Machine shops and packing lines want to take parts from stations set almost all round one floor position and turn them freely before setting them down. People now do this by hand over two shifts. They need a six-axis industrial robot arm with a long reach and a modest payload.

The cells have been planned already, so the axis ranges and speeds are fixed, and so are the plinth and the tool plates. Coolant mist and hose-down are normal. The control cabinet is a separate product that stands beside the arm and runs on single-phase 220 V. The arm's wiring ends at its foot.

This is a middle-priced product. The maker builds production machinery. It can't pay for permanent moulds or dies at this volume, and it doesn't make precision drives itself.

| Item | Target or limit |
|---|---|
| Yearly volume | 300 |
| Payload, gripper included | 10 kg |
| Reach, base axis to tool face | 2100 mm |
| Base turn | 330°, 60°/s |
| Shoulder, from upright | 60° back, 120° forward, 148°/s |
| Elbow | 190°, 148°/s |
| Wrist roll | 350°, 222°/s |
| Wrist bend | 245°, 222°/s |
| Tool turn | 720°, 375°/s |
| Repeatability | 0.1 mm |
| Brief overload at the tool face | 300 N |
| Mass without cabinet | 300 kg at most |
| Protection | IP65 |
| Plinth | 350 × 350 mm foot, four M16 anchors on 290 × 290 mm; parts above may overhang |
| Tool plate | eight M6 on a 70 mm circle, 16 mm centre bore, 4 mm dowel 28 mm from centre |
| End of travel | a runaway axis must be stopped mechanically |

The designer's answer:

**What full stretch asks of the shoulder**

I number the axes J1 to J6 from the floor up. The hard case is the arm held out level. J2 is 170 mm ahead of J1, the upper arm is 780 mm, the forearm is 993 mm with a 100 mm offset (998 mm straight), and the tool face lies 152 mm beyond J5. The payload's moment about J2 is 98 N × 1.93 m = 189 N m. With the arm's own weight I estimate 920 N m. Weight far out therefore costs more than weight near the base.

**A plain chain of links, with no balancer**

A parallel rod could drive the elbow from a motor at the shoulder. That saves 7 kg × 9.81 × 0.78 m = 54 N m at J2, but a parallelogram folds flat within 180° and the elbow needs 190°. A spring balancer would relieve J2, but adds a heavy unit to house and service. I leave both out and accept a heavily loaded J2.

The two wrist motors could sit at the elbow and drive through nested shafts. Placed in the wrist, 0.8 m further out, they add about 3.2 kg × 9.81 × 0.8 m = 25 N m at J2, but only leads have to pass through J4. I put them in the wrist.

**Torque, axis by axis**

Rated torque is motor torque × ratio × efficiency, or the reducer's own limit if that is lower.

| Axis | Motor and ratio | Rated / peak, N m | Static need, N m |
|---|---|---|---|
| J1 | 10 N m, 125:1 | 980 / 2450 | none; acceleration only |
| J2 | 10 N m, 121:1 | 968 / 2690 | about 920 |
| J3 | 4 N m, 121:1 | 387 / 1029 | 358 at most |
| J4 | 1.27 N m, 80:1 | 71 / 213 | 15 from the payload |
| J5 | 1.27 N m, 80:1 | 39 / 98 | about 18 |
| J6 | 1.27 N m, 46.3:1 | 39 / 98 | depends on the tool |

The J3 figure takes 25 kg of forearm, wrist and head as if it all sat at J5: 25 × 9.81 × 1.00 + 98 × 1.15. That is on the high side and so covers the elbow's small overhang. On J1 I estimate 200 kg m² at full stretch, rotor included, so 980 N m reaches 60°/s in about 0.2 s. With a load centred 0.2 m beyond the tool face, J5 would be at (18 + 98 × 0.2) / 39 = 96%, so that stays open until the head is weighed.

J1 to J3 use cycloidal reducers, whose bearings also carry the links. J4 to J6 use hollow strain wave units.

**Getting cables through the base**

A motor on the J1 axis would block the cables. It stands 132 mm aside instead and drives a hollow reducer through 30 and 102 teeth. The mesh has 0.06 mm of play: 0.06 / 102 / 36.75 × 2100 = 0.034 mm at the tool.

Six cables rise through a 53 mm sleeve. If only the upright 168 mm twisted, 165° would mean 980° a metre, and the cable is rated for 360. The pedestal therefore holds a slack loop. With about 0.92 m free on the shortest cable, the twist is 180° a metre. The bends are about five cable diameters, which is tight: the cable's maker must confirm them, or the loop must widen.

Leads for J3 to J6 part at two connectors on the elbow. The wrist's four leads pass through the J4 sleeve and the tube, gripped on both sides of the joint.

**Iron near the floor, aluminium from the elbow on**

At 300 a year, sand castings give hollow, closed links from cheap patterns. Welded boxes would need much fitting and straightening. Base, turret and upper arm are ductile iron. Elbow, wrist and head are A356. An aluminium upper arm would weigh about 60% less but lose more than half its stiffness in the same slim outline. Taken as a 120 × 111 mm box with 10 mm walls, its waist sees 2690 N m / 140 cm³ = 19 MPa. The domed back takes away some of that section, but even 30 MPa is little for iron, so stiffness rules in normal work. A hit on J2's stop brings about 68 kN × 0.144 m = 9.8 kN m, or up to 110 MPa by the same measure, still to be checked on the true section. Castings mostly get 1.2° of draft, and 2.5 to 3 mm of machining stock.

The forearm is a 92 × 6 mm tube, turned in one piece with its two flanges from a bar of 6061-T6. Flanges butt-welded to it would leave a seam that carries about 201 N m: 201 / 32.7 cm³ = 6 MPa. That would swing by 12 MPa as J4 turns over, against roughly 14.6 for ten million cycles. Hard starts and stops would add to that, and a broken seam would drop the wrist. Without a seam, even J3's whole peak torque gives only 1029 N m / 32.7 cm³ = 31 MPa, against roughly 97 that the plain alloy stands for 500 million reversals. The price is about 19 kg of chips an arm.

Plates and gaskets are laser-cut, and shafts, sleeves and flanges are turned. The J1 gears are hobbed and case-hardened.

**A head too short for a motor**

Only 91 mm lies between the J5 axis and the J6 reducer's seat, and the motor is 116 mm long. Both motors therefore lie crosswise in the wrist body, 158 and 222 mm behind J5. One drives J5 by belt. The other drives a shaft on the J5 axis, and two mitre gears turn that motion into the head. J6 then moves when J5 moves, which the controller corrects.

**Stops that leave the full range free**

The 30° left over on J1 is 89 mm of arc at 170 mm radius. A dog of 26 mm and two 21 mm pads would leave a fixed stop 21 mm thick, with no margin past the range. The stop swings on a pin instead, so the dog meets it just outside ±165° and pushes it against a post.

A falling, fully stretched arm brings about 680 J to J2. The pads of J1 and J3 take an estimated 150 to 260 J, so J2 has rubber blocks 55 mm long. Each sits on a steel stop that bears on a cast shoulder about 29 mm thick.

**Assembly and service**

1. The turret is built on its reducer, lowered onto the base and bolted from below. The bottom plate then closes the pedestal.
2. The harness is drawn in from the rear box and its loop laid through the side window.
3. J2, the upper arm, the bench-built elbow, the tube and the wrist follow.
4. The lead bracket and J4 motor go in last, and then the covers.

Each wrist cover opens one belt. The J4 belt comes out at the elbow's rear once the lead bracket is unscrewed, and it is tightened from the top. Motors, reducers, belts, bearings, seals and connectors are bought.

**Check against the brief**

| Target | Verdict |
|---|---|
| Payload 10 kg | Open, even for holding, as J2's 920 N m is an estimate. At full stretch J2 is at about 95% of its rating and J3 at up to 92%. With the load centred 0.2 m beyond the tool face, J2 can reach 97% and J3 98%, so work there must be slow or brief, and the stops of J4 to J6 must fit in the 2 to 3% left, which the weighed parts have yet to show |
| Reach 2100 mm | Met: 170 + 780 + 998 + 152 = 2100 |
| Ranges | Met on all six axes: 330, 180, 190, 350, 245 and 720°; the stops of J1 to J3 act beyond them |
| Speeds, J1 to J5 | Met by the gearing: at most 2985 rpm from 3000 rpm motors. At full stretch, J2 and J3 can run so only briefly |
| Speed, J6 | Met by the gearing, to be tested. Equal pulleys would give only 360°/s at rated motor speed, so the motor's has 27 teeth and the cross shaft's 25: 360 × 27 / 25 = 389°/s |
| Two shifts | Not shown: average torque and the life of reducers, bearings and belts must be worked out from the buyer's cycle, which isn't in yet; J2 and J3 may need larger drives |
| Repeatability | To be tested |
| 300 N overload | Within peak torque: about 1310 N m at J2, 590 at J3, 49 at J5. Structure to be tested |
| Mass | Met: 261 kg of 300 allowed |
| IP65 | To be tested; joints have gaskets, O-rings or lip seals. The base's two EPDM foam gaskets must become NBR foam, as oily coolant swells EPDM |
| Plinth, tool plate | Met: 350 mm foot, anchors on 290 mm; eight M6 on 70 mm, 16 mm bore, 4 mm dowel hole at 28 mm. The rear box and its sockets overhang the foot by 87 mm |
| Mechanical stops | Fitted on J1 to J3. Rubber stiffness is an estimate, so a drop test is due. A motor still driving J2 would add 2690 × 0.029 / 0.144 = 540 J to the 680 J, past the 1000 J worked out for its rubber, so the stops of J1 to J3 must be resized for a driven runaway. J4 to J6 have none and rely on the controller: missed there. J5 needs fixed stops, J4 a swinging one as on J1, and J6 one that allows two turns, all sized for a full-speed hit |
| Volume and price | Suits 300 a year; not costed |

Other weak spots are the J1 harness, which needs a life test, and possible small voids in the elbow and the wrist's fork, where the first castings should be sectioned. A full-speed hit on a stop calls for an inspection.

Not yet in the model that follows:

- stops on J4 to J6, which hold up release
- stops on J1 to J3 resized for a driven runaway, which hold it up too
- NBR foam for the base's two foam gaskets

design.py (build123d, millimetres) builds the pieces and their assembly, and ends with product, the parts list, where each made piece names the folder of its shop programs. Its other words: bodies: what moves as one, the first standing still; joins: how the copies of a body hold; joints: a tree, each at 0 in the pose drawn; stops: copies that meet at the end of a range; couples: gears, screws, belts and cables; cables: drawn only; order: each copy with the way it comes from, and how far; show: about six seconds of the product at work; stands: false if it is held, hung or bolted down; mounted: what a wall, door or bench holds; yearly: how many are made in a year; spec: the ratings, loads, sizes and flows of such a product; drives: what moves each axis; tools: tool points with their payload; unit: two parts of one bought reducer or screw. Part 1 of 5:

FILE: design.py
"""A six-axis industrial arm, 2100 mm reach, 10 kg payload. The arm points to -x; the motors of J1 to J3 lie on the -y side."""
import math
from bisect import bisect
from functools import cache
from itertools import accumulate
from typing import NamedTuple

from build123d import *


# ---- Axes and pose
SHOULDER_OUT, SHOULDER_UP = 170, 502  # J2 from J1 and from the floor
ARM_LENGTH, ELBOW_UP, FOREARM_LENGTH, FLANGE_OUT = 780, 100, 993, 152
J2_POSE, J3_POSE, J5_POSE = -32, 38, -90  # the controller's angles; plus is forward and down
J1_RANGE, J2_RANGE, J3_RANGE = (-165, 165), (-60, 120), (-130, 60)
J4_RANGE, J5_RANGE, J6_RANGE = (-175, 175), (-215, 30), (-360, 360)

# ---- Shop sizes
STOCK, LIGHT_STOCK = 3, 2.5  # for machining, on iron and on aluminium castings
DRAFT = 1.2
LEAD_IN, PILOT_PLAY, MILLED_PLAY = 0.5, 0.04, 0.15  # play of a turned and of a milled spigot
EDGE_BREAK = 0.3  # on the castings' cut edges that a hand meets; the programs cut it, and it is not drawn
TIGHT = 0.01  # a bearing's inner ring is pressed on its shaft (k5) on the bench; its outer ring then slides into an H7 bore by hand
GASKET_SHEET, GASKET, PAPER = 1.2, 1, 0.5  # rubber gaskets as cut and as squeezed; the paper gasket
FOAM_SHEET = 1.5  # closed-cell EPDM, soft enough to seal under the socket plate and the side plate, whose screws stand far apart; their screws are driven until it is as thin as the other gaskets
GROOVE = {2: (2.7, 1.5), 2.5: (3.3, 1.9), 3: (4, 2.4)}  # width and depth for an O-ring's cord: 20 to 25% squeeze, under 80% full
PITCH = {3: 0.5, 4: 0.7, 5: 0.8, 6: 1, 8: 1.25, 10: 1.5, 12: 1.75}
TAP_DRILL = {3: 2.5, 4: 3.3, 5: 4.2, 6: 5, 8: 6.8, 10: 8.5, 12: 10.2}
CLEAR = {3: 3.4, 4: 4.5, 5: 5.5, 6: 6.6, 8: 9, 10: 11, 12: 13.5}
HEAD_D = {3: 5.5, 4: 7, 5: 8.5, 6: 10, 8: 13, 10: 16, 12: 18}  # ISO 4762
KEY_SIZE = {3: 2.5, 4: 3, 5: 4, 6: 5, 8: 6, 10: 8, 12: 10}
SINK_D = {3: 6.5, 4: 8, 5: 10, 6: 11, 8: 14, 10: 18, 12: 20}
DOWEL_D, DOWEL_LENGTH, SMALL_DOWEL = 10, 24, (5, 12)
DOWEL_ROOM = 1  # in its slot, toward the pilot and away from it
# Zeros are set with a pin through both links on J1 and J2, and with a gauge whose two pins enter one hole in each link on J3 to J6; on J6 it takes the tool's dowel hole
ZERO_PIN, ZERO_DEEP = 6, 7


class Servo(NamedTuple):
    """An AC servomotor with brake and encoder; its flange face is z = 0."""
    square: float
    flange: float
    pilot: float
    pilot_high: float
    circle: float
    screw: int
    shaft: float
    shaft_long: float
    key: float
    length: float
    cap: float
    cap_long: float
    plug: float


class Cycloid(NamedTuple):
    """A cycloidal reducer; the seat of its case is z = 0, its output face z = out."""
    od: float
    flange: float
    body: float
    back: float
    front: float
    out: float
    out_d: float
    circle: float
    count: int
    screw: int
    out_circle: float
    out_angles: tuple
    crank: float
    bore: float
    pinion: float  # pitch diameter of the input's teeth
    mesh: float  # where the crank gears begin


class Socket(NamedTuple):
    """A heavy-duty bulkhead connector; the face of its flange is z = 0."""
    flange: tuple
    body: tuple
    holes: tuple
    glands: tuple  # along the socket, diameter
    pins: tuple  # across, along, pitch along, diameter


class Wave(NamedTuple):
    """A hollow strain wave unit; the seat of its housing is z = 0, its output face z = out."""
    od: float
    rim: float
    body: float
    grip: float
    out: float
    out_d: float
    boss: float
    circle: float
    out_circle: float
    screw: int
    shaft: float
    tail: float
    bore: float


# ---- Bought units, to catalogue sizes
SERVO_130 = Servo(130, 14, 110, 6, 145, 8, 22, 57, 6, 221, 100, 36, 30)
SERVO_110 = Servo(110, 12, 95, 5, 130, 8, 19, 55, 6, 192, 84, 32, 28)
SERVO_60 = Servo(60, 7, 50, 3, 70, 5, 14, 30, 5, 116, 44, 22, 12)
RV_100C = Cycloid(250, 32, 214, 20, 42, 50, 199, 233, 14, 10, 142, (-22, 0, 22), 72, 62, 84, -31)
RV_110E = Cycloid(244, 20, 204, 26, 37, 43, 172, 226, 12, 10, 140, (-22, 0, 22), 45, 40, 22.5, 19)  # 1 + 40 pins x 54 / 18 teeth = 121; the gears lie at the output end, beyond the motor's shaft
RV_40E = Cycloid(190, 17, 156, 27, 28, 35, 135, 175, 16, 8, 96, (-17, 17), 40, 36, 20, -38)
WAVE_32 = Wave(147, 12, 142, 32, 51, 115, 75, 132, 100, 5, 45, 14, 36)
WAVE_25 = Wave(115, 10.5, 110, 26, 43, 90, 60, 102, 77, 4, 38, 6.5, 29)
WAVE_BOSS_HIGH = 6
# Power and encoders have sockets of different sizes, so that no hood enters the wrong one
SOCKET_16B = Socket((43, 113, 5), (34, 90, 26), (32, 103), ((-31, 23), (-6, 19), (16, 19), (35, 11)), (4, 7, 10, 2.5))
SOCKET_10B = Socket((43, 93, 5), (34, 70, 26), (32, 83), ((-24, 19), (-5, 15), (16, 15), (30, 10)), (6, 7, 6, 1.6))
J5_OD, J5_FLANGE, J5_BODY, J5_BACK, J5_FRONT, J5_OUT = 115, 9, 90, 36.5, 9, 13  # flanged unit of size 25, from its seat
J5_OUT_D, J5_CIRCLE, J5_OUT_CIRCLE, J5_IN_D, J5_IN_CIRCLE, J5_IN_END = 76, 102, 57, 42, 35.5, 42.5
J6_IN_CIRCLE = 33.5
BEARINGS = {"6816": (80, 100, 10), "6812": (60, 78, 10), "6004": (20, 42, 12), "6002": (15, 32, 9)}
J1_SEAL, J5_SEAL = (60, 80, 8), (80, 100, 10)  # DIN 3760
BELT_PITCH, BELT_WIDTH, BELT_BACK, BELT_LAND = 5, 9, 1.17, 0.57  # HTD 5M
BELT_TOOTH = ((0.55, 1.9), (1.05, 1.55), (1.35, 0.95), (1.45, 0))  # half a tooth: along the belt, depth
SMALL_TEETH, LARGE_TEETH, GROOVE_WIDTH, GROOVE_DEPTH = 25, 40, 3.2, 2.2  # pulleys
PULLEY_HUB_D, PULLEY_HUB, PULLEY_RIM, PULLEY_FACE, PULLEY_START = 28, 7, 1.5, 11, 9  # the hub starts 9 from the motor's face
J4_BELT_TEETH, J5_BELT_TEETH, J6_BELT_TEETH = 67, 96, 115
J6_MOTOR_TEETH = 27  # on the motor's pulley; with 25, as on the cross shaft, J6 would reach only 360 degrees a second
MITRE_MODULE, MITRE_TEETH, MITRE_FACE, MITRE_BACK, MITRE_HUB, MITRE_BORE = 1.5, 24, 7, 34, 25, 12

# ---- Base
FOOT, FOOT_HOLES, FOOT_HOLE_D, FOOT_CORNER = 350, 290, 17.5, 20
FOOT_LOW, FOOT_TOP, FOOT_PAD, FOOT_PAD_TOP, SOLE = 4, 18, 50, 22, 76
BASE_PARTING, BASE_WALL = 10, 15
CONE_LOW_D, CONE_TOP_D, CONE_TOP, BASE_TOP = 305, 265, 157, 214
BASE_DECK, BASE_DECK_LOW, BASE_WELL_D = 190, 168, 255
BOX_REAR, BOX_WIDTH, BOX_TOP = 230, 215, 170
BOX_MOUTH, BOX_PLATE = (180, 128), 5
BOTTOM_D, BOTTOM_THICK, BOTTOM_SEAT, BOTTOM_CIRCLE, BOTTOM_MOUTH, LEDGE_TOP = 260, 3, 11, 246, 226, 26  # the plate that shuts the pedestal from below, on a ledge
NAME_PAD, NAME_PAD_OUT = (128, 226, 25, 144), 111
SIDE_BOSS = (84, 174, 148)  # half width, reach to +y, height
SIDE_SEAT, SIDE_PLATE, SIDE_MIDDLE, SIDE_WINDOW, SIDE_HOLES = 168, (160, 120, 4), 85, (120, 84), (148, 106)  # the plate on it
SIDE_WINDOW_DOWN = 5
DRAIN_D, J1_PORT_LEVEL, J1_PORT_FACE = 8, 180, 123  # drains of the well; grease inlet of J1
STOP_POST = ((182, 84), (182, 79), (223, 41), (223, 84))
STOP_AT, STOP_SEAT, STOP_TOOTH, STOP_TOP = 208, 178, (156, 182), 260
STOP_NOSE, STOP_NOSE_HIGH = ((-44, 0, 6), (-30, -14, 4), (-30, 14, 4)), 12  # the top of the tooth in plan, from the pin
STOP_SWING, STOP_PIN_D, STOP_PIVOT_D, STOP_PIN_FLOOR, STOP_PIN_HEAD, STOP_PLAY = 25.7, 25, 26, 150, (31, 6), 0.3
SOCKET_SIZES, SOCKET_Y, SOCKET_BACK, BATTERY_Y, EARTH_AT = (SOCKET_16B, SOCKET_10B), (-2, 56), 30, -58, (80, -22)
SLEEVE_D, SLEEVE_BORE, SLEEVE_FLANGE, SLEEVE_CIRCLE, SLEEVE_SEAT = J1_SEAL[0], 53, 94, 78, 180
SLEEVE_TRACK, SLEEVE_LEAD = 24, (1, 4)  # hardened and ground for the lip seal; its lead-in, radial and long
J1_LOOP = ((55, 95, 45), (-75, 60, 145), (-130, 70, 80), (-110, 100, 215))  # the harness's slack loop, bend by bend from the sleeve down: its way in the bundle's section, radius, angle
J1_LOOP_EDGE = 6  # the round on the hole under the sleeve, where the harness bears

# ---- Turret
NECK_D, COLLAR_LOW, COLLAR_TOP, TURRET_COLLAR_D, DRUM_D, DECK = 250, 268, 284, 280, 262, 345
J1_SEAT = BASE_DECK + RV_100C.out
GROMMET_BOSS, J1_GROMMET = (88, 357), (70, 9, 78, 3)  # on the deck, over the sleeve: diameter, top; the grommet's hole, depth, flange and its thickness
J1_GROMMET_RIBS = (1.7, 4)  # its two sealing ribs, each with a ramp: how far the hole squeezes them, pitch
J1_CABLES = ((14, -3, 15), (11, 12, 12), (10, 8, -5), (7, -3, 1), (10, -14, -6), (7, -2, -16))  # diameter and place in the sleeve: the trunks, then power and encoder of J1 and of J2
GEAR_MODULE, WHEEL_TEETH, PINION_TEETH, BACKLASH = 2, 102, 30, 0.03  # off each gear: 0.06 in the mesh, 0.034 at full reach
GEAR_CENTRES, J1_MOTOR_ANGLE = GEAR_MODULE * (WHEEL_TEETH + PINION_TEETH) / 2, -77
J1_MOTOR = (GEAR_CENTRES * math.cos(math.radians(J1_MOTOR_ANGLE)), GEAR_CENTRES * math.sin(math.radians(J1_MOTOR_ANGLE)))
WHEEL_LOW, WHEEL_FACE, WHEEL_BORE, WHEEL_CIRCLE, J1_BEARING_AT = 306, 17, 88, 106, 326
PINION_LOW, PINION_FACE, PINION_LENGTH, PINION_HUB, PINION_ROOM = 305, 20, 81, 44, 72
MOTOR_BOSS, MOTOR_BOSS_LOW, MOTOR_BOSS_TOP, J1_MOTOR_SEAT, MOTOR_BOSS_HOLES = 96, 293, 372, 394, 66
MOTOR_TABLE, MOTOR_TABLE_THICK = 134, 13
CHEEK_D, CHEEK_NEAR, CHEEK_FAR, CHEEK_BOSS_D, J2_MOTOR_SEAT = 256, -22, 25, 196, -35
FIN = ((80, -88, 6), (186, -82, 6), (186, -20, 6), (175, 12, -8), (161, 60, 6), (80, 60, 6))  # from J2
CHEEK_RIB = ((-116, -12, 7), (-76, -88, 9), (2, -163, 8), (58, -164, 7), (14, -136, -20), (-42, -66, -26))  # from J2
CHEEK_WEB, REAR_RIB = ((-80, -70, 14), (30, -168, 10), (108, -168, 8), (108, -20, 8)), (98, 116, -175, -30)  # from J2
CHEEK_ROOT = 12  # the fillet round the foot of web and rear rib, which carry the arm's moment into the drum
J2_STOP_RADII, J2_STOP_ARC, J2_STOP_HIGH, J2_STOP_ANGLES, J2_STOP_SINK = (124, 164), 22, 75, (285, -15), 25  # the forward and the rear stop
J2_STOP_HEEL, J2_OVERRUN = (30, 17, 158), (13, 3)  # the cast shoulder behind each: thick, high, out to; degrees past the range at which the dog meets each buffer
BUFFER, BUFFER_MITRE, BUFFER_LOW, BUFFER_SCREWS = (55, 38, 52), 11, 23, (26, 12)  # long, wide, high; the slant of its ends; over the seat; between its plate's screws, their height
DOG = (130, 194, 30, 18)  # J1: from and to the axis, between its screws, thick
ZERO_BLOCK_ANGLE, ZERO_CIRCLE = 247.5, 298
COLLAR_BLOCK = (80, 106, 140)  # a second block on the near side: from, to, out to

# ---- Upper arm: along it, half width, near side, far side; the parting lies at ARM_PARTING
ARM_ROWS = ((-95, 95, 102, 166), (20, 95, 102, 200), (85, 91, 106, 226), (150, 82, 111, 236), (255, 70, 113, 235), (375, 62, 113, 231),
            (500, 60, 113, 224), (620, 66, 113, 204), (700, 73, 113, 180), (770, 80, 113, 166), (860, 80, 113, 166))
ARM_PARTING, ARM_FULLNESS, ARM_WALL, ARM_HOLLOW = 134, (2.3, 5), 10, (118, 596)
ARM_OPENINGS = ((257, 54), (557, 48))
ARM_CLAMP_PADS, ARM_CLAMP_HOLES = ((185, 240), (510, 240)), 30  # along the arm, height
ARM_DISH_D, ARM_DISH_FLOOR, ARM_TEARDROP = 168, 138, ((640, 0, 26), (ARM_LENGTH, 0, 64))
ARM_WINDOWS, ARM_WINDOW, ARM_CLIPS = ((72, 136), (580, 640)), (48, 188), ((40, -25), (690, -25))  # ways of the cables, which pass their plugs: from and to; wide, top; clips
ARM_DOG, J2_ZERO_RADIUS = (128, 169, 46), 152  # from and to J2, its face; the zero pin of J2
J2_OUT = CHEEK_FAR + RV_110E.out
J3_STOP_RADII, J3_STOP_ARC, J3_STOP_MIDDLE, J3_STOP_SEAT, J3_STOP_THICK = (102, 136), 56, 11, 111, 30
PAD, PAD_PLATE = (32, 28, 21, 16), 3  # long, wide, thick with its steel plate, between its screws

# ---- Elbow, from J3
ELBOW_HALF, ELBOW_HUB_D, ELBOW_FRONT, ELBOW_REAR, ELBOW_TOP, ELBOW_BEVEL, ELBOW_WALL = 77, 200, -165, 18, 234, 30, 8
J3_SEAT, J3_MOTOR_SEAT, COVER_SEAT = 75, -25, -80
J3_OUT = J3_SEAT + RV_40E.out
NOSE_D, J4_SEAT = 154, -207
J3_ZERO_Y, J4_ZERO_X = 42, J4_SEAT + 24  # the zero holes lie beyond the ends of the reducers' screw holes
BULKHEAD, BULKHEAD_LOW, NOSE_WEB = (-106, -95), 148, (-161, -147)
NOSE_BOSS = (100, 136)  # the boss of the J4 pulley's bearing, across its end and across its foot on the front wall
BRACKET_SEAT, BRACKET_SCREWS, BRACKET_SHEET, BRACKET_BEND = -101, ((-45, 136), (45, 136)), 2, 2  # the bracket of the wrist's leads, behind the J4 sleeve
BRACKET_SHELF, BRACKET_WALL, BRACKET_HALF, BRACKET_EAR = 93, (-38, 131), 24, 14  # top of the shelf; middle and top of the plugs' wall; half its width; width of an ear
LEAD_CLIP, LEAD_CLIP_AT = (14, 10, 17, 4), -91  # bore, width, reach, screw
ELBOW_NOTCHES, ELBOW_PAD = (-109, -40), ((-111, 133), (-81, 133))
SIGHT_BOSS, SIGHT_CAP = (190, 26, -172), (196, 30, 5)  # height, radius, face; height, diameter, thick
J3_DOG_RADII, J3_DOG_LONG, J3_OVERRUN = (105, 131), 40, 2
JUNCTION_PAD, JUNCTION_SEAT, JUNCTIONS_AT = (-90, 4, 143, 193), 80, ((-62, 168), (-18, 168))  # on the arm's side
TENSION_FLOOR, TENSION_SLOT = 228, (1.5, 6)  # the J4 belt's tension screw; travel of a motor plate to tighten and to slacken
COVER_D, COVER_END, COVER_BEVEL, COVER_WALL, COVER_FOOT = 196, -230, (28, 34), 5, 8
COVER_SLOPE = (80, 22)  # over the lobe: from this radius on, in degrees
COVER_LOBE, COVER_FLUTES, COVER_SCREW_CIRCLE = (-127, 77, 37), (112, 66, 20, -26, -72, -118, -172), 180
REAR_COVER, REAR_COVER_WALL, REAR_COVER_GRIP, REAR_LOW = 14, 5, 5, 106
MOTOR_PLATE, MOTOR_PLATE_SCREWS = 5, ((-22, 41), (-22, -41), (4, 41), (4, -41))

# ---- Forearm and wrist
TUBE_RING, LEAD_HOLES = (113, 2.5), (22, 48)  # O-ring of the flanges; holes of the leads' grommet
FOREARM_D, TUBE_D, TUBE_WALL, TUBE_FLANGE, TUBE_CIRCLE, TUBE_PILOT = 142, 92, 6, 12, 128, 86
COLLAR_REAR, COLLAR_FRONT = -248, -270
COLLAR_ZERO_ASIDE = 10  # the collar's zero hole lies beside a tube screw, parallel to the elbow's
WRIST_R, WRIST_ARC, WRIST_HALF, WRIST_REAR = 71, 206, 92, 290  # from J5
FORK_HALF, FORK_HUB_HALF, FORK_HUB_D, FORK_ROOT, WRIST_WALL = 62.5, 49, 132, 120, 7
WRIST_POCKET_R, WRIST_WEB, WRIST_PADS = 60, 69.5, 78
WRIST_COVER, WRIST_COVER_ROUND, WRIST_COVER_WALL, WRIST_SCREW_R, WRIST_NOTCH_R = 22, 17, 4, 65.5, 4.5
WRIST_BOSS_R, WRIST_BOSS_BLEND, WRIST_ROOM_ROUND, WRIST_ROOM_DRAFT = 9, 10, 7, 2  # inside a cover: the boss behind each screw notch, its blend; the round and the draft of the hollow
HATCH, HATCH_AT, HATCH_SEAT, WRIST_PAD = (62, 54, 3), 196, 75, 79
HEAD_BODY_D, HEAD_HALF, HEAD_HUB_D, HEAD_RING_D, HEAD_RING = 112, 47, 98, 121, 77
TOOL_D, TOOL_THICK, TOOL_CIRCLE, TOOL_BORE, TOOL_BORE_DEEP, TOOL_DOWEL = 90, 18, 70, 16, 8, (28, 4)
J6_SEAT = FLANGE_OUT - TOOL_THICK - WAVE_25.out
J5_SEAT = 57
TRUNNION_PILOT, TRUNNION_CIRCLE, TRUNNION_FLANGE_D, TRUNNION_BEARING_AT, TRUNNION_END = 65, 72.5, 86, 63, 86
J5_SEAL_AT, J5_SEAL_LIP, SUPPORT_BOSS = 52, 92, 74  # the seal's shoulder and its bore, which lets the boring head through to the J5 pilot; the boss that holds seal and bearing

# ---- Frames of the links
SHOULDER = Pos(-SHOULDER_OUT, 0, SHOULDER_UP)
ARM = SHOULDER * Rot(0, -J2_POSE, 0)  # z along the upper arm
ARM_PIECE = ARM * Location(Plane((0, 0, 0), x_dir=(0, 0, 1), z_dir=(0, 1, 0)))  # x along the upper arm, z toward its back
ELBOW = ARM * Pos(0, 0, ARM_LENGTH) * Rot(0, -J3_POSE, 0)
FOREARM = ELBOW * Pos(0, 0, ELBOW_UP)
WRIST = FOREARM * Pos(-FOREARM_LENGTH, 0, 0)


# ================================================================ Sketches and features
WAYS = {"+X": Vector(1, 0, 0), "-X": Vector(-1, 0, 0), "+Y": Vector(0, 1, 0), "-Y": Vector(0, -1, 0), "+Z": Vector(0, 0, 1), "-Z": Vector(0, 0, -1)}


def point(way, level, u=0, v=0):
    """The point at level along an axis; u and v are the other two coordinates, in the order x, y, z."""
    return Vector({"X": (level, u, v), "Y": (u, level, v), "Z": (u, v, level)}[way[-1]])


def across(way, level=0):
    return {"X": Plane.YZ.offset(level), "Y": Plane.XZ.offset(-level), "Z": Plane.XY.offset(level)}[way[-1]]


def facing(way, level, u=0, v=0, turn=0):
    """A place whose z looks along way, and whose x lies turn degrees from u toward v."""
    return Location(Plane(point(way, level, u, v), x_dir=point(way, 0, *polar(1, turn)), z_dir=WAYS[way]))


def polar(r, angle, centre=(0, 0)):
    return centre[0] + r * math.cos(math.radians(angle)), centre[1] + r * math.sin(math.radians(angle))


def ring(d, count, start=0, centre=(0, 0)):
    return [polar(d / 2, start + 360 * k / count, centre) for k in range(count)]


def corners(a, b, centre=(0, 0)):
    return [(centre[0] + i * a / 2, centre[1] + j * b / 2) for i, j in ((-1, -1), (1, -1), (1, 1), (-1, 1))]


def box(u0, u1, v0, v1, r):
    return [(u0 + r, v0 + r, r), (u1 - r, v0 + r, r), (u1 - r, v1 - r, r), (u0 + r, v1 - r, r)]


def square(a, b, r, centre=(0, 0)):
    return [(u, v, r) for u, v in corners(a - 2 * r, b - 2 * r, centre)]


def moved(circles, by=(0, 0), turn=0, grow=0):
    c, s = math.cos(math.radians(turn)), math.sin(math.radians(turn))
    return [(by[0] + u * c - v * s, by[1] + u * s + v * c, r + grow) for u, v, r in circles]


def outline(circles):
    """The face inside a band drawn anticlockwise round circles (u, v, r); a circle with r below 0 presses in from outside."""
    if len(circles) == 1:
        return Face(Wire.make_circle(circles[0][2], Plane.XY.shift_origin((*circles[0][:2], 0))))
    pairs = list(zip(circles, [*circles[1:], circles[0]]))
    normals = [math.degrees(math.atan2(b[1] - a[1], b[0] - a[0]) - math.acos((a[2] - b[2]) / math.dist(a[:2], b[:2]))) for a, b in pairs]
    edges = []
    for k, (a, b) in enumerate(pairs):
        turn = (normals[k] - normals[k - 1]) % 360 - 360 * (a[2] < 0)
        edges.append(Edge.make_three_point_arc(*(polar(a[2], normals[k - 1] + turn * f, a) for f in (0, 0.5, 1))))
        edges.append(Edge.make_line(polar(a[2], normals[k], a), polar(b[2], normals[k], b)))
    return Face(Wire(edges))


def ring_piece(radii, arc):
    """A piece of a ring about the origin, with its middle on +x."""
    (inner, outer), half = radii, arc / 2
    bow = lambda r, a, b: Edge.make_three_point_arc(polar(r, a), polar(r, 0), polar(r, b))
    return Face(Wire([bow(outer, -half, half), Edge.make_line(polar(outer, half), polar(inner, half)), bow(inner, half, -half), Edge.make_line(polar(inner, -half), polar(outer, -half))]))


def beside(angle, side, r0, r1, t0, t1, r, centre=(0, 0)):
    """A box from r0 to r1 along the ray at angle, and from t0 to t1 to its left (side 1) or right (-1)."""
    return moved(box(r0, r1, *sorted((side * t0, side * t1)), r), centre, angle)


def slab(axis, circles, low, high, parting=None, rounds=(0, 0), draft=DRAFT):
    """An outline extruded along an axis; with a parting it tapers away from there. rounds: the edge radius at each end."""
    halves = []
    for end, sign, radius in ((low, "-", rounds[0]), (high, "+", rounds[1])):
        start, way = low if parting is None else parting, WAYS[sign + axis]
        if end != start:
            face = across(axis, start) * outline(circles)
            face = face if face.normal_at().dot(way) > 0 else -face
            half = Solid.extrude(face, way * abs(end - start)) if parting is None else Solid.extrude_taper(face, way * abs(end - start), draft)
            halves.append(half.fillet(radius, half.faces().sort_by(Axis((0, 0, 0), way))[-1].edges()) if radius else half)
    return halves[0].fuse(halves[1]) if len(halves) == 2 else halves[0]


def profile(points):
    """A half section in the plane XZ, through (radius, height); a third number rounds that corner."""
    face = Face(Wire.make_polygon([(p[0], 0, p[1]) for p in points]))
    for p in points:
        if len(p) == 3:
            face = face.fillet_2d(p[2], [face.vertices().sort_by_distance((p[0], 0, p[1]))[0]])
    return face


def round_body(points, at=Location()):
    return at * Solid.revolve(profile(points), 360, Axis.Z)


def tube_of(inner, outer, low, high):
    return round_body([(inner / 2, low), (outer / 2, low), (outer / 2, high), (inner / 2, high)])


def face_groove(o_ring, level, way):
    """The groove for an O-ring (bore, cord) in a face that looks along z (way 1) or against it (-1)."""
    (wide, deep), middle = GROOVE[o_ring[1]], sum(o_ring)
    return tube_of(middle - wide, middle + wide, *sorted((level - way * deep, level + way)))


def round_groove(inner, outer, cord, level):
    """The groove for an O-ring that seals a shaft in a bore."""
    return tube_of(inner, outer, level - GROOVE[cord][0] / 2, level + GROOVE[cord][0] / 2)


def rod(axis, d, low, high, u=0, v=0):
    return Solid.make_cylinder(d / 2, high - low, Plane(facing("+" + axis, low, u, v)))


def block(x0, x1, y0, y1, z0, z1):
    return Solid.make_box(x1 - x0, y1 - y0, z1 - z0, Plane((x0, y0, z0)))


class Holes(NamedTuple):
    """Holes that open toward way at level. kind: "drill", "flat" (a counterbore or spot face), "ream" or "tap" (d is the thread).
    above: how far the tool also clears over level; drilled: the depth of a tap's core hole, if it isn't the usual one."""
    name: str
    kind: str
    way: str
    level: float
    at: list
    d: float
    depth: float
    above: float = 0
    drilled: float = 0
    pitch: float = 0

    @property
    def thread_pitch(self):
        return self.pitch or PITCH[self.d]

    @property
    def core_d(self):
        return self.d - self.pitch if self.pitch else TAP_DRILL[self.d]

    @property
    def core_depth(self):
        return self.drilled or self.depth + math.ceil(2.5 * self.thread_pitch)

    def solids(self):
        r, steps = self.d / 2, []
        if self.kind == "tap":
            steps = [(self.core_d / 2, -self.depth), (self.core_d / 2, -self.core_depth)]
        last = steps[-1] if steps else (r, -self.depth)
        tip = last[1] - (self.kind != "flat") * last[0] * math.tan(math.radians(20))
        tool = round_body([(0, self.above), (r, self.above), (r, -self.depth), *steps, (0, tip)])
        return [facing(self.way, self.level, *p) * tool for p in self.at]


class Seat(NamedTuple):
    """A milled floor at level that looks toward way, cleared for high above it inside an outline.
    kind: "face" (open all round), "pocket" or "fit" (an H7 bore); mouth: the height of its lead-in above the floor."""
    name: str
    kind: str
    way: str
    level: float
    shape: list
    high: float
    mouth: float = 0

    def solids(self):
        if self.mouth:
            u, v, r = self.shape[0]
            wall = [(r, 0), (r, self.mouth - LEAD_IN), (r + 2 * LEAD_IN, self.mouth + LEAD_IN)]
            return [round_body([(0, 0), *wall, (0, self.mouth + LEAD_IN)], facing(self.way, self.level, u, v))]
        ends = sorted((self.level, self.level + self.high * (1 if self.way[0] == "+" else -1)))
        return [slab(self.way[1], self.shape, *ends)]


def disc(d, centre=(0, 0)):
    return [(*centre, d / 2)]


def bore(name, way, level, d, deep, centre=(0, 0)):
    """An H7 bore with a lead-in; level is its floor."""
    return Seat(name, "fit", way, level, disc(d, centre), deep, deep)


def machine(features):
    """Takes seats and holes out of the part that is being built, one feature after the other."""
    for feature in features:
        add(feature.solids(), mode=Mode.SUBTRACT)


def blend(casting, r=4):
    """Rounds the inside corners that the last body added to a casting has made."""
    fillet(casting.edges(Select.NEW), r)


def section(x, half, low, high, powers, mid, slope):
    """The upper arm's outline across X. powers: 2 an ellipse, 6 nearly square, above and below the parting; both halves lean in by slope."""
    edges = []
    for rise_to, power in zip((high - mid, low - mid), powers):
        lean = min(slope * abs(rise_to), 0.6 * half)
        turns = [k * math.pi / 400 for k in range(401)]
        rise = [abs(math.sin(t)) ** (2 / power) if 0 < k < 400 else 0 for k, t in enumerate(turns)]
        fine = [Vector(x, (half - lean * r) * math.copysign(abs(math.cos(t)) ** (2 / power), math.cos(t)), mid + rise_to * r) for t, r in zip(turns, rise)]
        run = [0, *accumulate((b - a).length for a, b in zip(fine, fine[1:]))]
        spots = [(bisect(run, s := run[-1] * k / 12) - 1, s) for k in range(1, 12)]
        points = [fine[0], *(fine[i] + (fine[i + 1] - fine[i]) * ((s - run[i]) / (run[i + 1] - run[i])) for i, s in spots), fine[-1]]
        ways = [Vector(0, -lean, way * rise_to).normalized() * (run[-1] / 12) for way in (1, -1)]
        edges.append(Edge.make_spline(points, ways, parameters=list(range(13)), scale=False))
    return Wire(edges)


def evenly(rows, count):
    """Rows at even steps, on curves that pass through the given ones and never overshoot them."""
    steps = [math.hypot(b[0] - a[0], max(abs(v - u) for u, v in zip(a[1:], b[1:]))) for a, b in zip(rows, rows[1:])]
    rates = [[(v - u) / h for u, v in zip(a, b)] for a, b, h in zip(rows, rows[1:], steps)]
    slopes = [rates[0], *([2 * p * q / (p + q) if p * q > 0 else 0 for p, q in zip(a, b)] for a, b in zip(rates, rates[1:])), rates[-1]]
    out = []
    for i in range(count):
        s, k = i * sum(steps) / (count - 1), 0
        while k < len(steps) - 1 and s > steps[k]:
            s, k = s - steps[k], k + 1
        t, h = s / steps[k], steps[k]
        out.append([(1 + 2 * t) * (1 - t) ** 2 * a + t * (1 - t) ** 2 * h * p + t * t * (3 - 2 * t) * b + t * t * (t - 1) * h * q for a, b, p, q in zip(rows[k], rows[k + 1], slopes[k], slopes[k + 1])])
    return out


def barrel_end(row, way):
    """Rows that close an end of the upper arm round its joint's axis."""
    x, half, low, high = row
    return [(x + way * half * (1 - math.sqrt(1 - f * f)), half * f, *(ARM_PARTING + (z - ARM_PARTING) * (1 - 1.3 * (1 - f) ** 4) for z in (low, high)))
            for f in (0.12, 0.2, 0.3, 0.4, 0.5, 0.6, 0.7, 0.8, 0.87, 0.93, 0.97, 0.99, 1)]


def arm_sections(rows):
    near = [(rows[max(k - 1, 0)], rows[min(k + 1, len(rows) - 1)]) for k in range(len(rows))]
    steep = [min(math.hypot(1, (b[1] - a[1]) / (b[0] - a[0])), 4) for a, b in near]
    return [section(*row, ARM_FULLNESS, ARM_PARTING, math.tan(math.radians(1.5)) * s) for row, s in zip(rows, steep)]


# ================================================================ Outer bodies of the castings
@cache
def base_skin():
    half = FOOT / 2
    with BuildPart() as base:
        revolve(profile([(0, BASE_PARTING), (CONE_LOW_D / 2 + 1, BASE_PARTING), (CONE_TOP_D / 2, CONE_TOP, 60), (CONE_TOP_D / 2 - 1.2, BASE_TOP + STOCK), (0, BASE_TOP + STOCK)]), Axis.Z)
        add(slab("Z", box(40, BOX_REAR + 2 * STOCK, -BOX_WIDTH / 2, BOX_WIDTH / 2, 8), BASE_PARTING, BOX_TOP, BASE_PARTING, (0, 4)))
        blend(base, 6)
        add(slab("Z", box(-SIDE_BOSS[0], SIDE_BOSS[0], 60, SIDE_BOSS[1], 10), BASE_PARTING, SIDE_BOSS[2], BASE_PARTING, (0, 5)))
        blend(base)
        add(slab("Y", box(*NAME_PAD, 8), -NAME_PAD_OUT, -BOX_WIDTH / 2 + 8, -BOX_WIDTH / 2 + 8, (2, 0)))
        for side in (1, -1):  # posts beside the J1 stop
            add(slab("Z", [(u, side * v, 5) for u, v in STOP_POST][::side], BOX_TOP - 2, BASE_TOP, BOX_TOP - 2, (0, 2)))
            blend(base, 3)
        add(slab("Z", disc(40, (STOP_AT, 0)), BOX_TOP - 2, STOP_SEAT + STOCK, BOX_TOP - 2))
        add(slab("Z", [(*polar(ZERO_CIRCLE / 2 - 24, ZERO_BLOCK_ANGLE + 180), 11), (*ZERO_HOLES[1], 11)], SIDE_BOSS[2] - 6, BASE_TOP + STOCK, SIDE_BOSS[2] - 6))  # post for the zero pin
        add(slab("Z", square(FOOT, FOOT, FOOT_CORNER), FOOT_LOW, FOOT_TOP, BASE_PARTING, (0, 3)))
        revolve(profile([(0, FOOT_TOP - 2), (CONE_LOW_D / 2 + 14, FOOT_TOP - 2), (CONE_LOW_D / 2 + 13, FOOT_TOP), (CONE_LOW_D / 2 - 0.5, FOOT_TOP, 10), (CONE_LOW_D / 2 - 5, FOOT_TOP + 16), (0, FOOT_TOP + 16)]), Axis.Z)  # blend to the foot
        for turn in range(0, 360, 90):  # soles and anchor pads
            for size, low, high in ((SOLE, -STOCK, BASE_PARTING), (FOOT_PAD, BASE_PARTING, FOOT_PAD_TOP + STOCK)):
                shape = box(half - size, half, half - size, half, 6)
                shape[2] = (half - FOOT_CORNER, half - FOOT_CORNER, FOOT_CORNER)
                add(slab("Z", moved(shape, turn=turn, grow=-0.3), low, high, BASE_PARTING))
    return base.part


J2_AT = (-SHOULDER_OUT, SHOULDER_UP)
J2_STOP_HEELS = [(angle + side * J2_STOP_ARC / 2, side) for angle, side in zip(J2_STOP_ANGLES, (1, -1))]  # the end that lies on the shoulder, and which way it looks
J2_BUFFER_FACES = [angle - side * (J2_STOP_ARC + 2 * BUFFER_MITRE) for angle, side in J2_STOP_HEELS]
CHEEK_LUG = [polar(r, 90, J2_AT) for r in (J2_ZERO_RADIUS, 168)]
J1_PLUG, ZERO_HOLES = (J1_MOTOR[0], 329), ring(ZERO_CIRCLE, 2, ZERO_BLOCK_ANGLE)


@cache
def turret_skin():
    outer = CHEEK_FAR + STOCK
    with BuildPart() as turret:
        add(slab("Y", disc(CHEEK_D, J2_AT), CHEEK_NEAR, outer, 0, (5, 0)))
        add(slab("Y", disc(CHEEK_BOSS_D, J2_AT), J2_MOTOR_SEAT - STOCK, 0, 0, (5, 0), 8))
        add(slab("Y", moved(CHEEK_WEB, J2_AT), -12, CHEEK_FAR - 3, 0, (3, 3)))  # web
        blend(turret)
        add(slab("Y", moved(box(*REAR_RIB, 6), J2_AT), -52, 0, 0, (3, 0)))  # rear rib
        revolve(profile([(0, J1_SEAT - STOCK - 13), (NECK_D / 2, J1_SEAT - STOCK), (NECK_D / 2, COLLAR_LOW - 1, 3), (TURRET_COLLAR_D / 2, COLLAR_LOW, 3), (TURRET_COLLAR_D / 2, COLLAR_TOP, 3),
                         (DRUM_D / 2, COLLAR_TOP + 1, 4), (DRUM_D / 2, DECK - 5, 5), (0, DECK + 8)]), Axis.Z)
        blend(turret, CHEEK_ROOT)
        revolve(profile([(0, DECK), (GROMMET_BOSS[0] / 2, DECK), (GROMMET_BOSS[0] / 2, GROMMET_BOSS[1] - 0.3, 2), (J1_GROMMET[0] / 2, GROMMET_BOSS[1]), (0, GROMMET_BOSS[1] + 1.5)]), Axis.Z)
        blend(turret, 2)
        add(slab("Z", square(MOTOR_BOSS, MOTOR_BOSS, 14, J1_MOTOR), MOTOR_BOSS_LOW, MOTOR_BOSS_TOP + STOCK, MOTOR_BOSS_TOP + STOCK, (6, 0), 0.2))
        blend(turret)
        add(slab("Y", disc(26, J1_PLUG), J1_MOTOR[1] - MOTOR_BOSS / 2 - 3, J1_MOTOR[1], J1_MOTOR[1], (2, 0)))
        rib = slab("Y", moved(CHEEK_RIB, J2_AT), -88, 0, 0)
        add(rib & slab("X", [(-12, SHOULDER_UP + 6, 4), (-82, DECK + 4, 5), (-82, DECK - 20, 4), (10, DECK - 20, 4)], -320, 0))  # front rib, wider toward the deck
        add(slab("Y", moved(FIN, J2_AT), 0, CHEEK_FAR - 3, 0, (0, 3)))
        for angle, (heel, side) in zip(J2_STOP_ANGLES, J2_STOP_HEELS):  # seats and shoulders of the J2 stops
            add(slab("Y", beside(angle, side, 105, J2_STOP_HEEL[2] + 1, -34, 34, 5, J2_AT), 0, outer, 0))
            add(slab("Y", beside(heel, side, 105, J2_STOP_HEEL[2] + 1, -STOCK, J2_STOP_HEEL[0], 5, J2_AT), 0, CHEEK_FAR - 2, 0))
            add(slab("Y", beside(heel, side, CHEEK_D / 2 + 3, J2_STOP_HEEL[2], -STOCK, J2_STOP_HEEL[0] - 1, 4, J2_AT), CHEEK_FAR - 4, CHEEK_FAR + J2_STOP_HEEL[1], CHEEK_FAR - 4, (0, 2)))
        add(slab("Y", [(*polar(110, 90, J2_AT), 16), (*CHEEK_LUG[1], 10)], 0, 16, 0, (0, 2)))  # lug for the zero pin and the user's hose clamp
        add(slab("Y", box(-176, -120, COLLAR_LOW - STOCK, COLLAR_TOP, 3), -27, 27, 0))  # lug of the J1 dog
        u, v = ZERO_HOLES[0]
        zero_block = slab("Y", box(u - 15, u + 13, COLLAR_LOW - 2, COLLAR_TOP + 8, 4), v - 8, v + 46, v + 46, (3, 0))
        add([zero_block, Rot(0, 0, 180) * zero_block])  # blocks for the zero pin
        add(mirror(zero_block, Plane.XZ, mode=Mode.PRIVATE))
        add(slab("Y", box(*COLLAR_BLOCK[:2], COLLAR_LOW - 2, COLLAR_TOP + 8, 4), -COLLAR_BLOCK[2], -72, -72, (3, 0)))
    return turret.part


def arm_dog():
    """The dog of J2 on the arm: each flank lies flat on a buffer once the arm has overrun its end of the range."""
    flanks = [(face - 90 - limit - side * past, side) for face, limit, past, side in zip(J2_BUFFER_FACES, J2_RANGE[::-1], J2_OVERRUN, (1, -1))]
    front, rear = [moved([(r, -side * (PAD_PLATE + 5), 6) for r in (ARM_DOG[0] + 6, ARM_DOG[1] - 6)], turn=angle) for angle, side in flanks]  # the draft takes 1 off
    return [(u, -v, r) for u, v, r in (*front, *rear[::-1])]


@cache
def arm_skin():
    rows = [*barrel_end(ARM_ROWS[0], 1), *ARM_ROWS[1:-1], *barrel_end(ARM_ROWS[-1], -1)[::-1]]
    with BuildPart() as arm:
        add(Solid.make_loft(arm_sections(evenly(rows, 44))))
        add(slab("Z", disc(RV_110E.out_d + 14), J2_OUT - 4 - STOCK, ARM_PARTING - 6, ARM_PARTING - 6))
        add(slab("Z", disc(RV_40E.out_d + 14, (ARM_LENGTH, 0)), J3_OUT - 4 - STOCK, ARM_PARTING - 6, ARM_PARTING - 6))
        add(slab("Z", arm_dog(), ARM_DOG[2], ARM_PARTING - 14, ARM_PARTING - 14, (3, 0)))
        blend(arm, 6)
        add(slab("Z", J3_STOP_PAD, J3_STOP_SEAT - STOCK, ARM_PARTING - 6, ARM_PARTING - 6))
        for at, top in ARM_CLAMP_PADS:
            add(slab("Z", [(at, side * ARM_CLAMP_HOLES / 2, 14) for side in (-1, 1)], top - 30, top, top - 30, (0, 2), 4))
            blend(arm)
        add(round_body([(0, ARM_DISH_FLOOR), (ARM_DISH_D / 2, ARM_DISH_FLOOR, 6), (ARM_DISH_D / 2 + 9, 260), (0, 260)]), mode=Mode.SUBTRACT)
        add(round_body([(0, J2_OUT - 10), (24, J2_OUT - 10), (22, 120, 8), (0, 120)]), mode=Mode.SUBTRACT)  # grease rooms
        add(round_body([(0, J3_OUT - 10), (17, J3_OUT - 10), (16, 120, 4), (0, 120)], Pos(ARM_LENGTH, 0)), mode=Mode.SUBTRACT)
        add(slab("Z", moved(ARM_TEARDROP, grow=5), ARM_DISH_FLOOR, 238, 238, (5, 0), 3), mode=Mode.SUBTRACT)
    return arm.part


J3_STOP_SCREWS = [polar(sum(J3_STOP_RADII) / 2, 180 - J3_STOP_MIDDLE + a, (ARM_LENGTH, 0)) for a in (-9, 9)]
J3_STOP_PAD = [(*p, 20) for p in J3_STOP_SCREWS]
ELBOW_SIDE = [(0, 0, ELBOW_HUB_D / 2), (ELBOW_REAR + 15, 106, -10), (ELBOW_REAR - 3, ELBOW_TOP - 8, 8), (ELBOW_FRONT + 8, ELBOW_TOP - 8, 8), (ELBOW_FRONT + 13, 26, 16), (-162, -84, -78)]
COVER_SHAPE = [(0, 0, COVER_D / 2), (-50, 114, -14), COVER_LOBE, (-122, -8, -16)]
J3_DOGS = [beside(270 + J3_STOP_MIDDLE - limit + side * (J3_STOP_ARC / 2 + J3_OVERRUN), side, *J3_DOG_RADII, PAD[2], PAD[2] + J3_DOG_LONG, 5) for limit, side in zip(J3_RANGE, (1, -1))]


def gable(half, top, bevel, low=-130):
    """The elbow's box, seen along the forearm."""
    return [(-half + 4, low, 4), (half - 4, low, 4), (half - 4, top - bevel - 2, 4), (half - bevel - 2, top - 4, 4), (bevel + 2 - half, top - 4, 4), (4 - half, top - bevel - 2, 4)]


@cache
def elbow_skin():
    with BuildPart() as elbow:
        add(slab("Y", ELBOW_SIDE, -ELBOW_HALF, ELBOW_HALF, 0, (4, 4)))
        add(slab("X", gable(ELBOW_HALF + 4, ELBOW_TOP + 4, ELBOW_BEVEL + 8), -300, 200), mode=Mode.INTERSECT)
        add(round_body([(0, 140), (NOSE_D / 2 - 1, 140), (NOSE_D / 2 - 1, 172), (NOSE_D / 2, 176), (NOSE_D / 2, 5 - J4_SEAT), (0, 8 - J4_SEAT)], facing("-X", 0, 0, ELBOW_UP)))
        blend(elbow, 6)
        add(slab("Y", moved(COVER_SHAPE, grow=1), COVER_SEAT - LIGHT_STOCK, 0, 0))
        add(round_body([(0, 150), (SIGHT_BOSS[1], 150), (SIGHT_BOSS[1], LIGHT_STOCK - SIGHT_BOSS[2], 2), (0, LIGHT_STOCK - SIGHT_BOSS[2] + 1)], facing("-X", 0, 0, SIGHT_BOSS[0])))
        add(slab("Y", [(*p, 12) for p in ELBOW_PAD], COVER_SEAT, 4 - ELBOW_HALF, 4 - ELBOW_HALF, (1.5, 0), 5))
        blend(elbow, 2)
        for dog in J3_DOGS:
            add(slab("Y", dog, ELBOW_HALF - 6, ELBOW_HALF + 28, ELBOW_HALF - 6, (0, 2)))
            blend(elbow, 2)
        add(slab("Y", box(*JUNCTION_PAD, 6), ELBOW_HALF - 4, JUNCTION_SEAT + LIGHT_STOCK, ELBOW_HALF - 4, draft=3))
    return elbow.part

def cover_body(wall):
    """The faceted cover over the J3 motor, from its joint face on z = 0; with a wall, the room inside it."""
    high, (bevel, rise) = COVER_SEAT - GASKET - COVER_END, COVER_BEVEL
    plain = moved(COVER_SHAPE, grow=-wall)
    shoulder = high - rise - wall / 3
    with BuildPart() as cover:
        add(slab("Z", plain, -LIGHT_STOCK, high - wall, -LIGHT_STOCK))
        crown = slab("Z", moved(plain, grow=2), shoulder - 6, high + 0.5 - wall, shoulder - 6, draft=math.degrees(math.atan2(bevel, rise + 2)))
        add(crown.fuse(slab("Z", moved(plain, grow=2), -10, shoulder - 6)), mode=Mode.INTERSECT)
        fall = math.tan(math.radians(COVER_SLOPE[1]))
        add(round_body([(0, -10), (200, -10), (200, high - 1.1 * wall - fall * (200 - COVER_SLOPE[0])), (0, high - 1.1 * wall + fall * COVER_SLOPE[0])]), mode=Mode.INTERSECT)
        for angle in COVER_FLUTES:  # flutes for the screws
            foot = -10 if wall else COVER_FOOT
            add(round_body([(0, foot), (13 + wall, foot), (17 + wall, high + 1), (0, high + 1)], Pos(*polar(COVER_SCREW_CIRCLE / 2 + 7, angle))), mode=Mode.SUBTRACT)
    return cover.part


def stadium(r):
    return [(0, 0, r), (WRIST_ARC, 0, r)]


@cache
def wrist_skin():
    side = WRIST_HALF + LIGHT_STOCK
    with BuildPart() as wrist:
        add(slab("Y", stadium(WRIST_R + 2), -side, side, 0))
        add(round_body([(0, WRIST_ARC), (FOREARM_D / 2 - 2, WRIST_ARC), (FOREARM_D / 2, WRIST_ARC + 40), (FOREARM_D / 2, WRIST_REAR + LIGHT_STOCK), (0, WRIST_REAR + LIGHT_STOCK + 3)], facing("+X", 0)))
        add(slab("Y", box(HATCH_AT - HATCH[0] / 2 - 1, HATCH_AT + HATCH[0] / 2 + 1, 60, HATCH_SEAT + LIGHT_STOCK + 0.5, 2), -HATCH[1] / 2 - 1, HATCH[1] / 2 + 1, 0))
        add(slab("Y", box(HATCH_AT - HATCH[0] / 2 - 1, HATCH_AT + HATCH[0] / 2 + 1, -WRIST_PAD, -60, 2), -32, 32, 0))  # pad for the user's valves
    return wrist.part


@cache
def fork_slot():
    with BuildPart() as slot:
        add(slab("Z", box(-110, FORK_ROOT, -FORK_HALF, FORK_HALF, 10), -105, 105))
        for way in ("+Y", "-Y"):  # hubs of the two cheeks
            add(round_body([(0, FORK_HUB_HALF), (FORK_HUB_D / 2 - 2, FORK_HUB_HALF, 3), (FORK_HUB_D / 2 + 1, FORK_HALF + 1), (0, FORK_HALF + 1)], facing(way, 0)), mode=Mode.SUBTRACT)
    return slot.part


@cache
def head_skin():
    r, flat, front = HEAD_BODY_D / 2, HEAD_HALF + LIGHT_STOCK, J6_SEAT + 3 + LIGHT_STOCK
    with BuildPart() as head:
        add(round_body([(0, -r + 3), (r, -r + 3, r - 12), (r, HEAD_RING + 2), (0, HEAD_RING + 2)], facing("-X", 0)))
        add(block(-HEAD_RING - 5, r + 5, -flat + 1, flat - 1, -r - 5, r + 5), mode=Mode.INTERSECT)
        add(slab("Y", disc(HEAD_HUB_D + 2), -flat, flat, 0))
        add(round_body([(0, HEAD_RING - 3), (HEAD_RING_D / 2, HEAD_RING, 2), (HEAD_RING_D / 2, front + 3), (0, front + 3)], facing("-X", 0)))
        blend(head, 2)
        add(slab("Y", box(-front - 1.3, r - 3.1, -90, 90, 5), -70, 70, 0), mode=Mode.INTERSECT)  # draft on both ends
    return head.part


# ================================================================ Base and J1
def out_bolts(unit, mirror=1):
    """The screws of a cycloidal reducer's output: three groups between its cranks."""
    return [polar(unit.out_circle / 2, mirror * (group + a)) for group in (60, 180, 300) for a in unit.out_angles]


def out_dowel(unit, mirror=1, centre=(0, 0)):
    return polar(unit.out_circle / 2, mirror * 221, centre) if 0 in unit.out_angles else polar(unit.out_circle / 2 - 17, 180, centre)


def dowel_hole(way, level, at, size=(DOWEL_D, DOWEL_LENGTH)):
    return Holes("dowel", "ream", way, level, [at], size[0], size[1] / 2 + 1)


def dowel_slot(way, level, at, centre=(0, 0), size=(DOWEL_D, DOWEL_LENGTH), deep=0):
    """The slot for the dowel of a reducer's output. It points at the centre, so that the pilot alone centres the piece and the dowel only clocks it."""
    r, angle, deep = math.dist(at, centre), math.degrees(math.atan2(at[1] - centre[1], at[0] - centre[0])), deep or size[1] / 2 + 1
    ends = [(*polar(r + side * DOWEL_ROOM, angle, centre), (size[0] + PILOT_PLAY) / 2) for side in (-1, 1)]
    return Seat("slot of the dowel", "pocket", way, level - deep if way[0] == "+" else level + deep, ends, deep)


def zero_hole(way, level, at, deep=ZERO_DEEP):
    return Holes("zero pin", "ream", way, level, [at], ZERO_PIN, deep, 1)


def plug_hole(way, level, at, deep):
    return Holes("grease port", "tap", way, level, at, 10, 10, 2, deep, 1)  # M10 x 1


BOX_MIDDLE = (BASE_PARTING + BOX_TOP) / 2
BOX_SCREWS = [(u, v) for u in (-98, -33, 33, 98) for v in (-72, 72)]  # from the middle of the socket plate
ANCHORS = corners(FOOT_HOLES, FOOT_HOLES)
SLEEVE_SCREWS = ring(SLEEVE_CIRCLE, 4, 45)
BOTTOM_SCREWS = ring(BOTTOM_CIRCLE, 12, 15)
SIDE_SCREWS, J1_PORT = corners(*SIDE_HOLES), polar(RV_100C.crank, 120)  # the port opens under a crank of the reducer
BASE_CUTS = [
    *[Seat("sole", "face", "-Z", 0, square(SOLE + 4, SOLE + 4, 4, p), 2 * STOCK) for p in corners(FOOT - SOLE, FOOT - SOLE)],
    Holes("anchor holes", "drill", "-Z", 0, ANCHORS, FOOT_HOLE_D, FOOT_PAD_TOP + STOCK + 1),
    Seat("seat of the bottom plate", "pocket", "-Z", BOTTOM_SEAT, disc(BOTTOM_D + 2), BOTTOM_SEAT - FOOT_LOW + 1),
    Holes("bottom plate screws", "tap", "-Z", BOTTOM_SEAT, BOTTOM_SCREWS, 5, 9.5),
    Holes("spot faces of the carrier screws", "flat", "-Z", BASE_DECK_LOW, out_bolts(RV_100C), 22, 2, 1),
    Holes("spot face of the earth screw", "flat", "-Z", BASE_DECK_LOW, [EARTH_AT], 20, 1, 1),  # masked with its thread, and left bare of paint
    Holes("earth screw", "tap", "-Z", BASE_DECK_LOW + 1, [EARTH_AT], 6, 12),
    Seat("rim", "face", "+Z", BASE_TOP, disc(CONE_TOP_D + 4), 2 * STOCK),
    Seat("well", "pocket", "+Z", BASE_DECK + 4, disc(BASE_WELL_D), BASE_TOP - BASE_DECK),
    bore("pilot of the J1 carrier", "+Z", BASE_DECK, RV_100C.out_d, 4),
    bore("seat of the cable sleeve", "+Z", SLEEVE_SEAT, SLEEVE_FLANGE, BASE_DECK - SLEEVE_SEAT),
    Seat("seat of the J1 stop", "pocket", "+Z", STOP_SEAT, disc(46, (STOP_AT, 0)), 2 * STOCK),
    bore("pin of the J1 stop", "+Z", STOP_PIN_FLOOR, STOP_PIN_D, STOP_SEAT - STOP_PIN_FLOOR, (STOP_AT, 0)),
    Seat("top of the zero post", "pocket", "+Z", BASE_TOP, disc(44, polar(ZERO_CIRCLE / 2 - 6, ZERO_BLOCK_ANGLE + 180)), 2 * STOCK),
    Holes("anchor pads", "flat", "+Z", FOOT_PAD_TOP + STOCK, ANCHORS, 34, STOCK, 1),
    Holes("carrier screws", "drill", "+Z", BASE_DECK, out_bolts(RV_100C), CLEAR[12], BASE_DECK - BASE_DECK_LOW),
    dowel_slot("+Z", BASE_DECK, out_dowel(RV_100C, -1)),
    Holes("sleeve screws", "tap", "+Z", SLEEVE_SEAT, SLEEVE_SCREWS, 5, 14),
    Holes("vent under the pin", "drill", "+Z", STOP_PIN_FLOOR, [(STOP_AT, 0)], 6, 10),
    Holes("grease way", "drill", "+Z", BASE_DECK, [J1_PORT], 10, BASE_DECK - J1_PORT_LEVEL + 4.5),
    zero_hole("+Z", BASE_TOP, ZERO_HOLES[1], 12),
    Seat("seat of the side plate", "pocket", "+Y", SIDE_SEAT, square(SIDE_PLATE[0] + 30, SIDE_PLATE[1] + 12, 10.5, (0, SIDE_MIDDLE + 3)), 3 * STOCK),
    Seat("side window", "pocket", "+Y", SIDE_BOSS[1] - BASE_WALL - 1, square(*SIDE_WINDOW, 10.5, (0, SIDE_MIDDLE - SIDE_WINDOW_DOWN)), BASE_WALL),
    Holes("side plate screws", "tap", "+Y", SIDE_SEAT, [(u, v + SIDE_MIDDLE) for u, v in SIDE_SCREWS], 5, 10),
    Holes("spot face of the grease port", "flat", "+Y", J1_PORT_FACE + 7, [(J1_PORT[0], J1_PORT_LEVEL)], 16, 7, 1),
    plug_hole("+Y", J1_PORT_FACE, [(J1_PORT[0], J1_PORT_LEVEL)], round(J1_PORT_FACE - J1_PORT[1] - 1)),
    *[Holes("drain", "drill", way, CONE_TOP_D / 2, [(0, BASE_DECK + 3 + DRAIN_D / 2)], DRAIN_D, 8, 1) for way in ("+X", "+Y")],
    Seat("rear face", "face", "+X", BOX_REAR, box(-BOX_WIDTH / 2 - 2, BOX_WIDTH / 2 + 2, 0, BOX_TOP + 2, 2), 3 * STOCK),
    Holes("plate screws", "tap", "+X", BOX_REAR, [(u, v + BOX_MIDDLE) for u, v in BOX_SCREWS], 5, 12),
]


@cache
def base_room():
    """The hollow of the pedestal and its box."""
    inner, recess = CONE_TOP_D / 2 - BASE_WALL, BOTTOM_D / 2 - 2
    with BuildPart() as room:
        revolve(profile([(0, -30), (recess - 3, -30), (recess, BOTTOM_SEAT - STOCK, 2), (BOTTOM_MOUTH / 2, BOTTOM_SEAT - STOCK), (BOTTOM_MOUTH / 2, LEDGE_TOP, 3), (CONE_LOW_D / 2 - BASE_WALL - 1, LEDGE_TOP, 5),
                         (inner - 1.5, BASE_DECK_LOW, 10), (SLEEVE_BORE / 2 + 1, BASE_DECK_LOW, J1_LOOP_EDGE), (SLEEVE_BORE / 2, BASE_TOP + 20), (0, BASE_TOP + 20)]), Axis.Z)
        add(slab("X", square(*BOX_MOUTH, 10, (0, BOX_MIDDLE)), 50, BOX_REAR + 40))
        add(slab("Y", box(BASE_WALL - SIDE_BOSS[0], SIDE_BOSS[0] - BASE_WALL, LEDGE_TOP, SIDE_BOSS[2] - BASE_WALL, 8), 60, SIDE_BOSS[1] - BASE_WALL, rounds=(0, 6)))
        add(slab("Z", disc(40, (STOP_AT, 0)), STOP_PIN_FLOOR - 7, BOX_TOP, rounds=(4, 0)), mode=Mode.SUBTRACT)  # boss under the pin of the J1 stop
    return room.part


@cache
def base_outer():
    with BuildPart() as base:
        add(base_skin())
        floor = BASE_DECK + 4 + STOCK
        revolve(profile([(0, BASE_DECK + STOCK), (RV_100C.out_d / 2 - STOCK - 1, BASE_DECK + STOCK), (RV_100C.out_d / 2 - STOCK, floor), (BASE_WELL_D / 2 - STOCK - 1, floor, 4),
                         (BASE_WELL_D / 2 - STOCK, BASE_TOP + 6), (0, BASE_TOP + 6)]), Axis.Z, mode=Mode.SUBTRACT)
    return base.part


def finished(outer, rooms, cuts):
    """A casting less its cored rooms, then machined."""
    with BuildPart() as piece:
        add(outer)
        for room in rooms:
            add(room, mode=Mode.SUBTRACT)
        machine(cuts)
    return piece.part


def make_base():
    return finished(base_outer(), [base_room()], BASE_CUTS)


def plate(shape, thick, windows=(), holes=()):
    """A flat piece cut from sheet, on z = 0."""
    with BuildPart() as piece:
        extrude(outline(shape), thick, (0, 0, 1))
        for window in windows:
            extrude(outline(window), thick, (0, 0, 1), mode=Mode.SUBTRACT)
        machine(holes)
    return piece.part


def through(name, thick, at, screw):
    return Holes(name, "drill", "+Z", thick, at, CLEAR[screw], thick + 1)


def tapped_through(name, thick, at, screw):
    return Holes(name, "tap", "+Z", thick, at, screw, thick + math.ceil(2.2 * PITCH[screw]))


def sunk(name, thick, at, screw, deep=0):
    """A through hole with a counterbore that hides the screw's head."""
    return [through(name, thick, at, screw), Holes(name + ", counterbores", "flat", "+Z", thick, at, SINK_D[screw], deep or screw + 0.5)]


def gasket(shape, window, screws, screw, thick=GASKET_SHEET):
    return shape, thick, [window], [through("screws", thick, screws, screw)]


SOCKET_SCREWS = [p for size, y in zip(SOCKET_SIZES, SOCKET_Y) for p in corners(*size.holes, (y, 0))]
BATTERY_SCREWS = [(BATTERY_Y, -32), (BATTERY_Y, 32)]
BOX_PLATE_SHAPE = square(BOX_WIDTH - 5, BOX_TOP - BASE_PARTING - 2, 6)
SOCKET_PLATE = (BOX_PLATE_SHAPE, BOX_PLATE, [square(size.body[0] + 1, size.body[1] + 1, 2, (y, 0)) for size, y in zip(SOCKET_SIZES, SOCKET_Y)],
                [through("plate screws", BOX_PLATE, BOX_SCREWS, 5), through("battery screws", BOX_PLATE, BATTERY_SCREWS, 4), tapped_through("socket screws", BOX_PLATE, SOCKET_SCREWS, 4)])
BOX_GASKET = gasket(BOX_PLATE_SHAPE, square(*BOX_MOUTH, 10), BOX_SCREWS, 5, FOAM_SHEET)
SIDE_PLATE_PIECE = (square(*SIDE_PLATE[:2], 6), SIDE_PLATE[2], [], [through("screws", SIDE_PLATE[2], SIDE_SCREWS, 5)])
SIDE_GASKET = gasket(SIDE_PLATE_PIECE[0], square(*SIDE_WINDOW, 10.5, (0, SIDE_WINDOW_DOWN)), SIDE_SCREWS, 5, FOAM_SHEET)
BOTTOM_PLATE = (disc(BOTTOM_D), BOTTOM_THICK, [], [through("screws", BOTTOM_THICK, BOTTOM_SCREWS, 5)])
BOTTOM_GASKET = gasket(disc(BOTTOM_D), disc(BOTTOM_MOUTH + 4), BOTTOM_SCREWS, 5)


def make_socket_plate():
    return plate(*SOCKET_PLATE)


def make_side_plate():
    return plate(*SIDE_PLATE_PIECE)


def make_box_gasket():
    return plate(*BOX_GASKET)


def make_side_gasket():
    return plate(*SIDE_GASKET)


def make_bottom_plate():
    return plate(*BOTTOM_PLATE)


def make_bottom_gasket():
    return plate(*BOTTOM_GASKET)


def turned(points, cuts=()):
    with BuildPart() as piece:
        revolve(profile(points), Axis.Z)
        machine(cuts)
    return piece.part
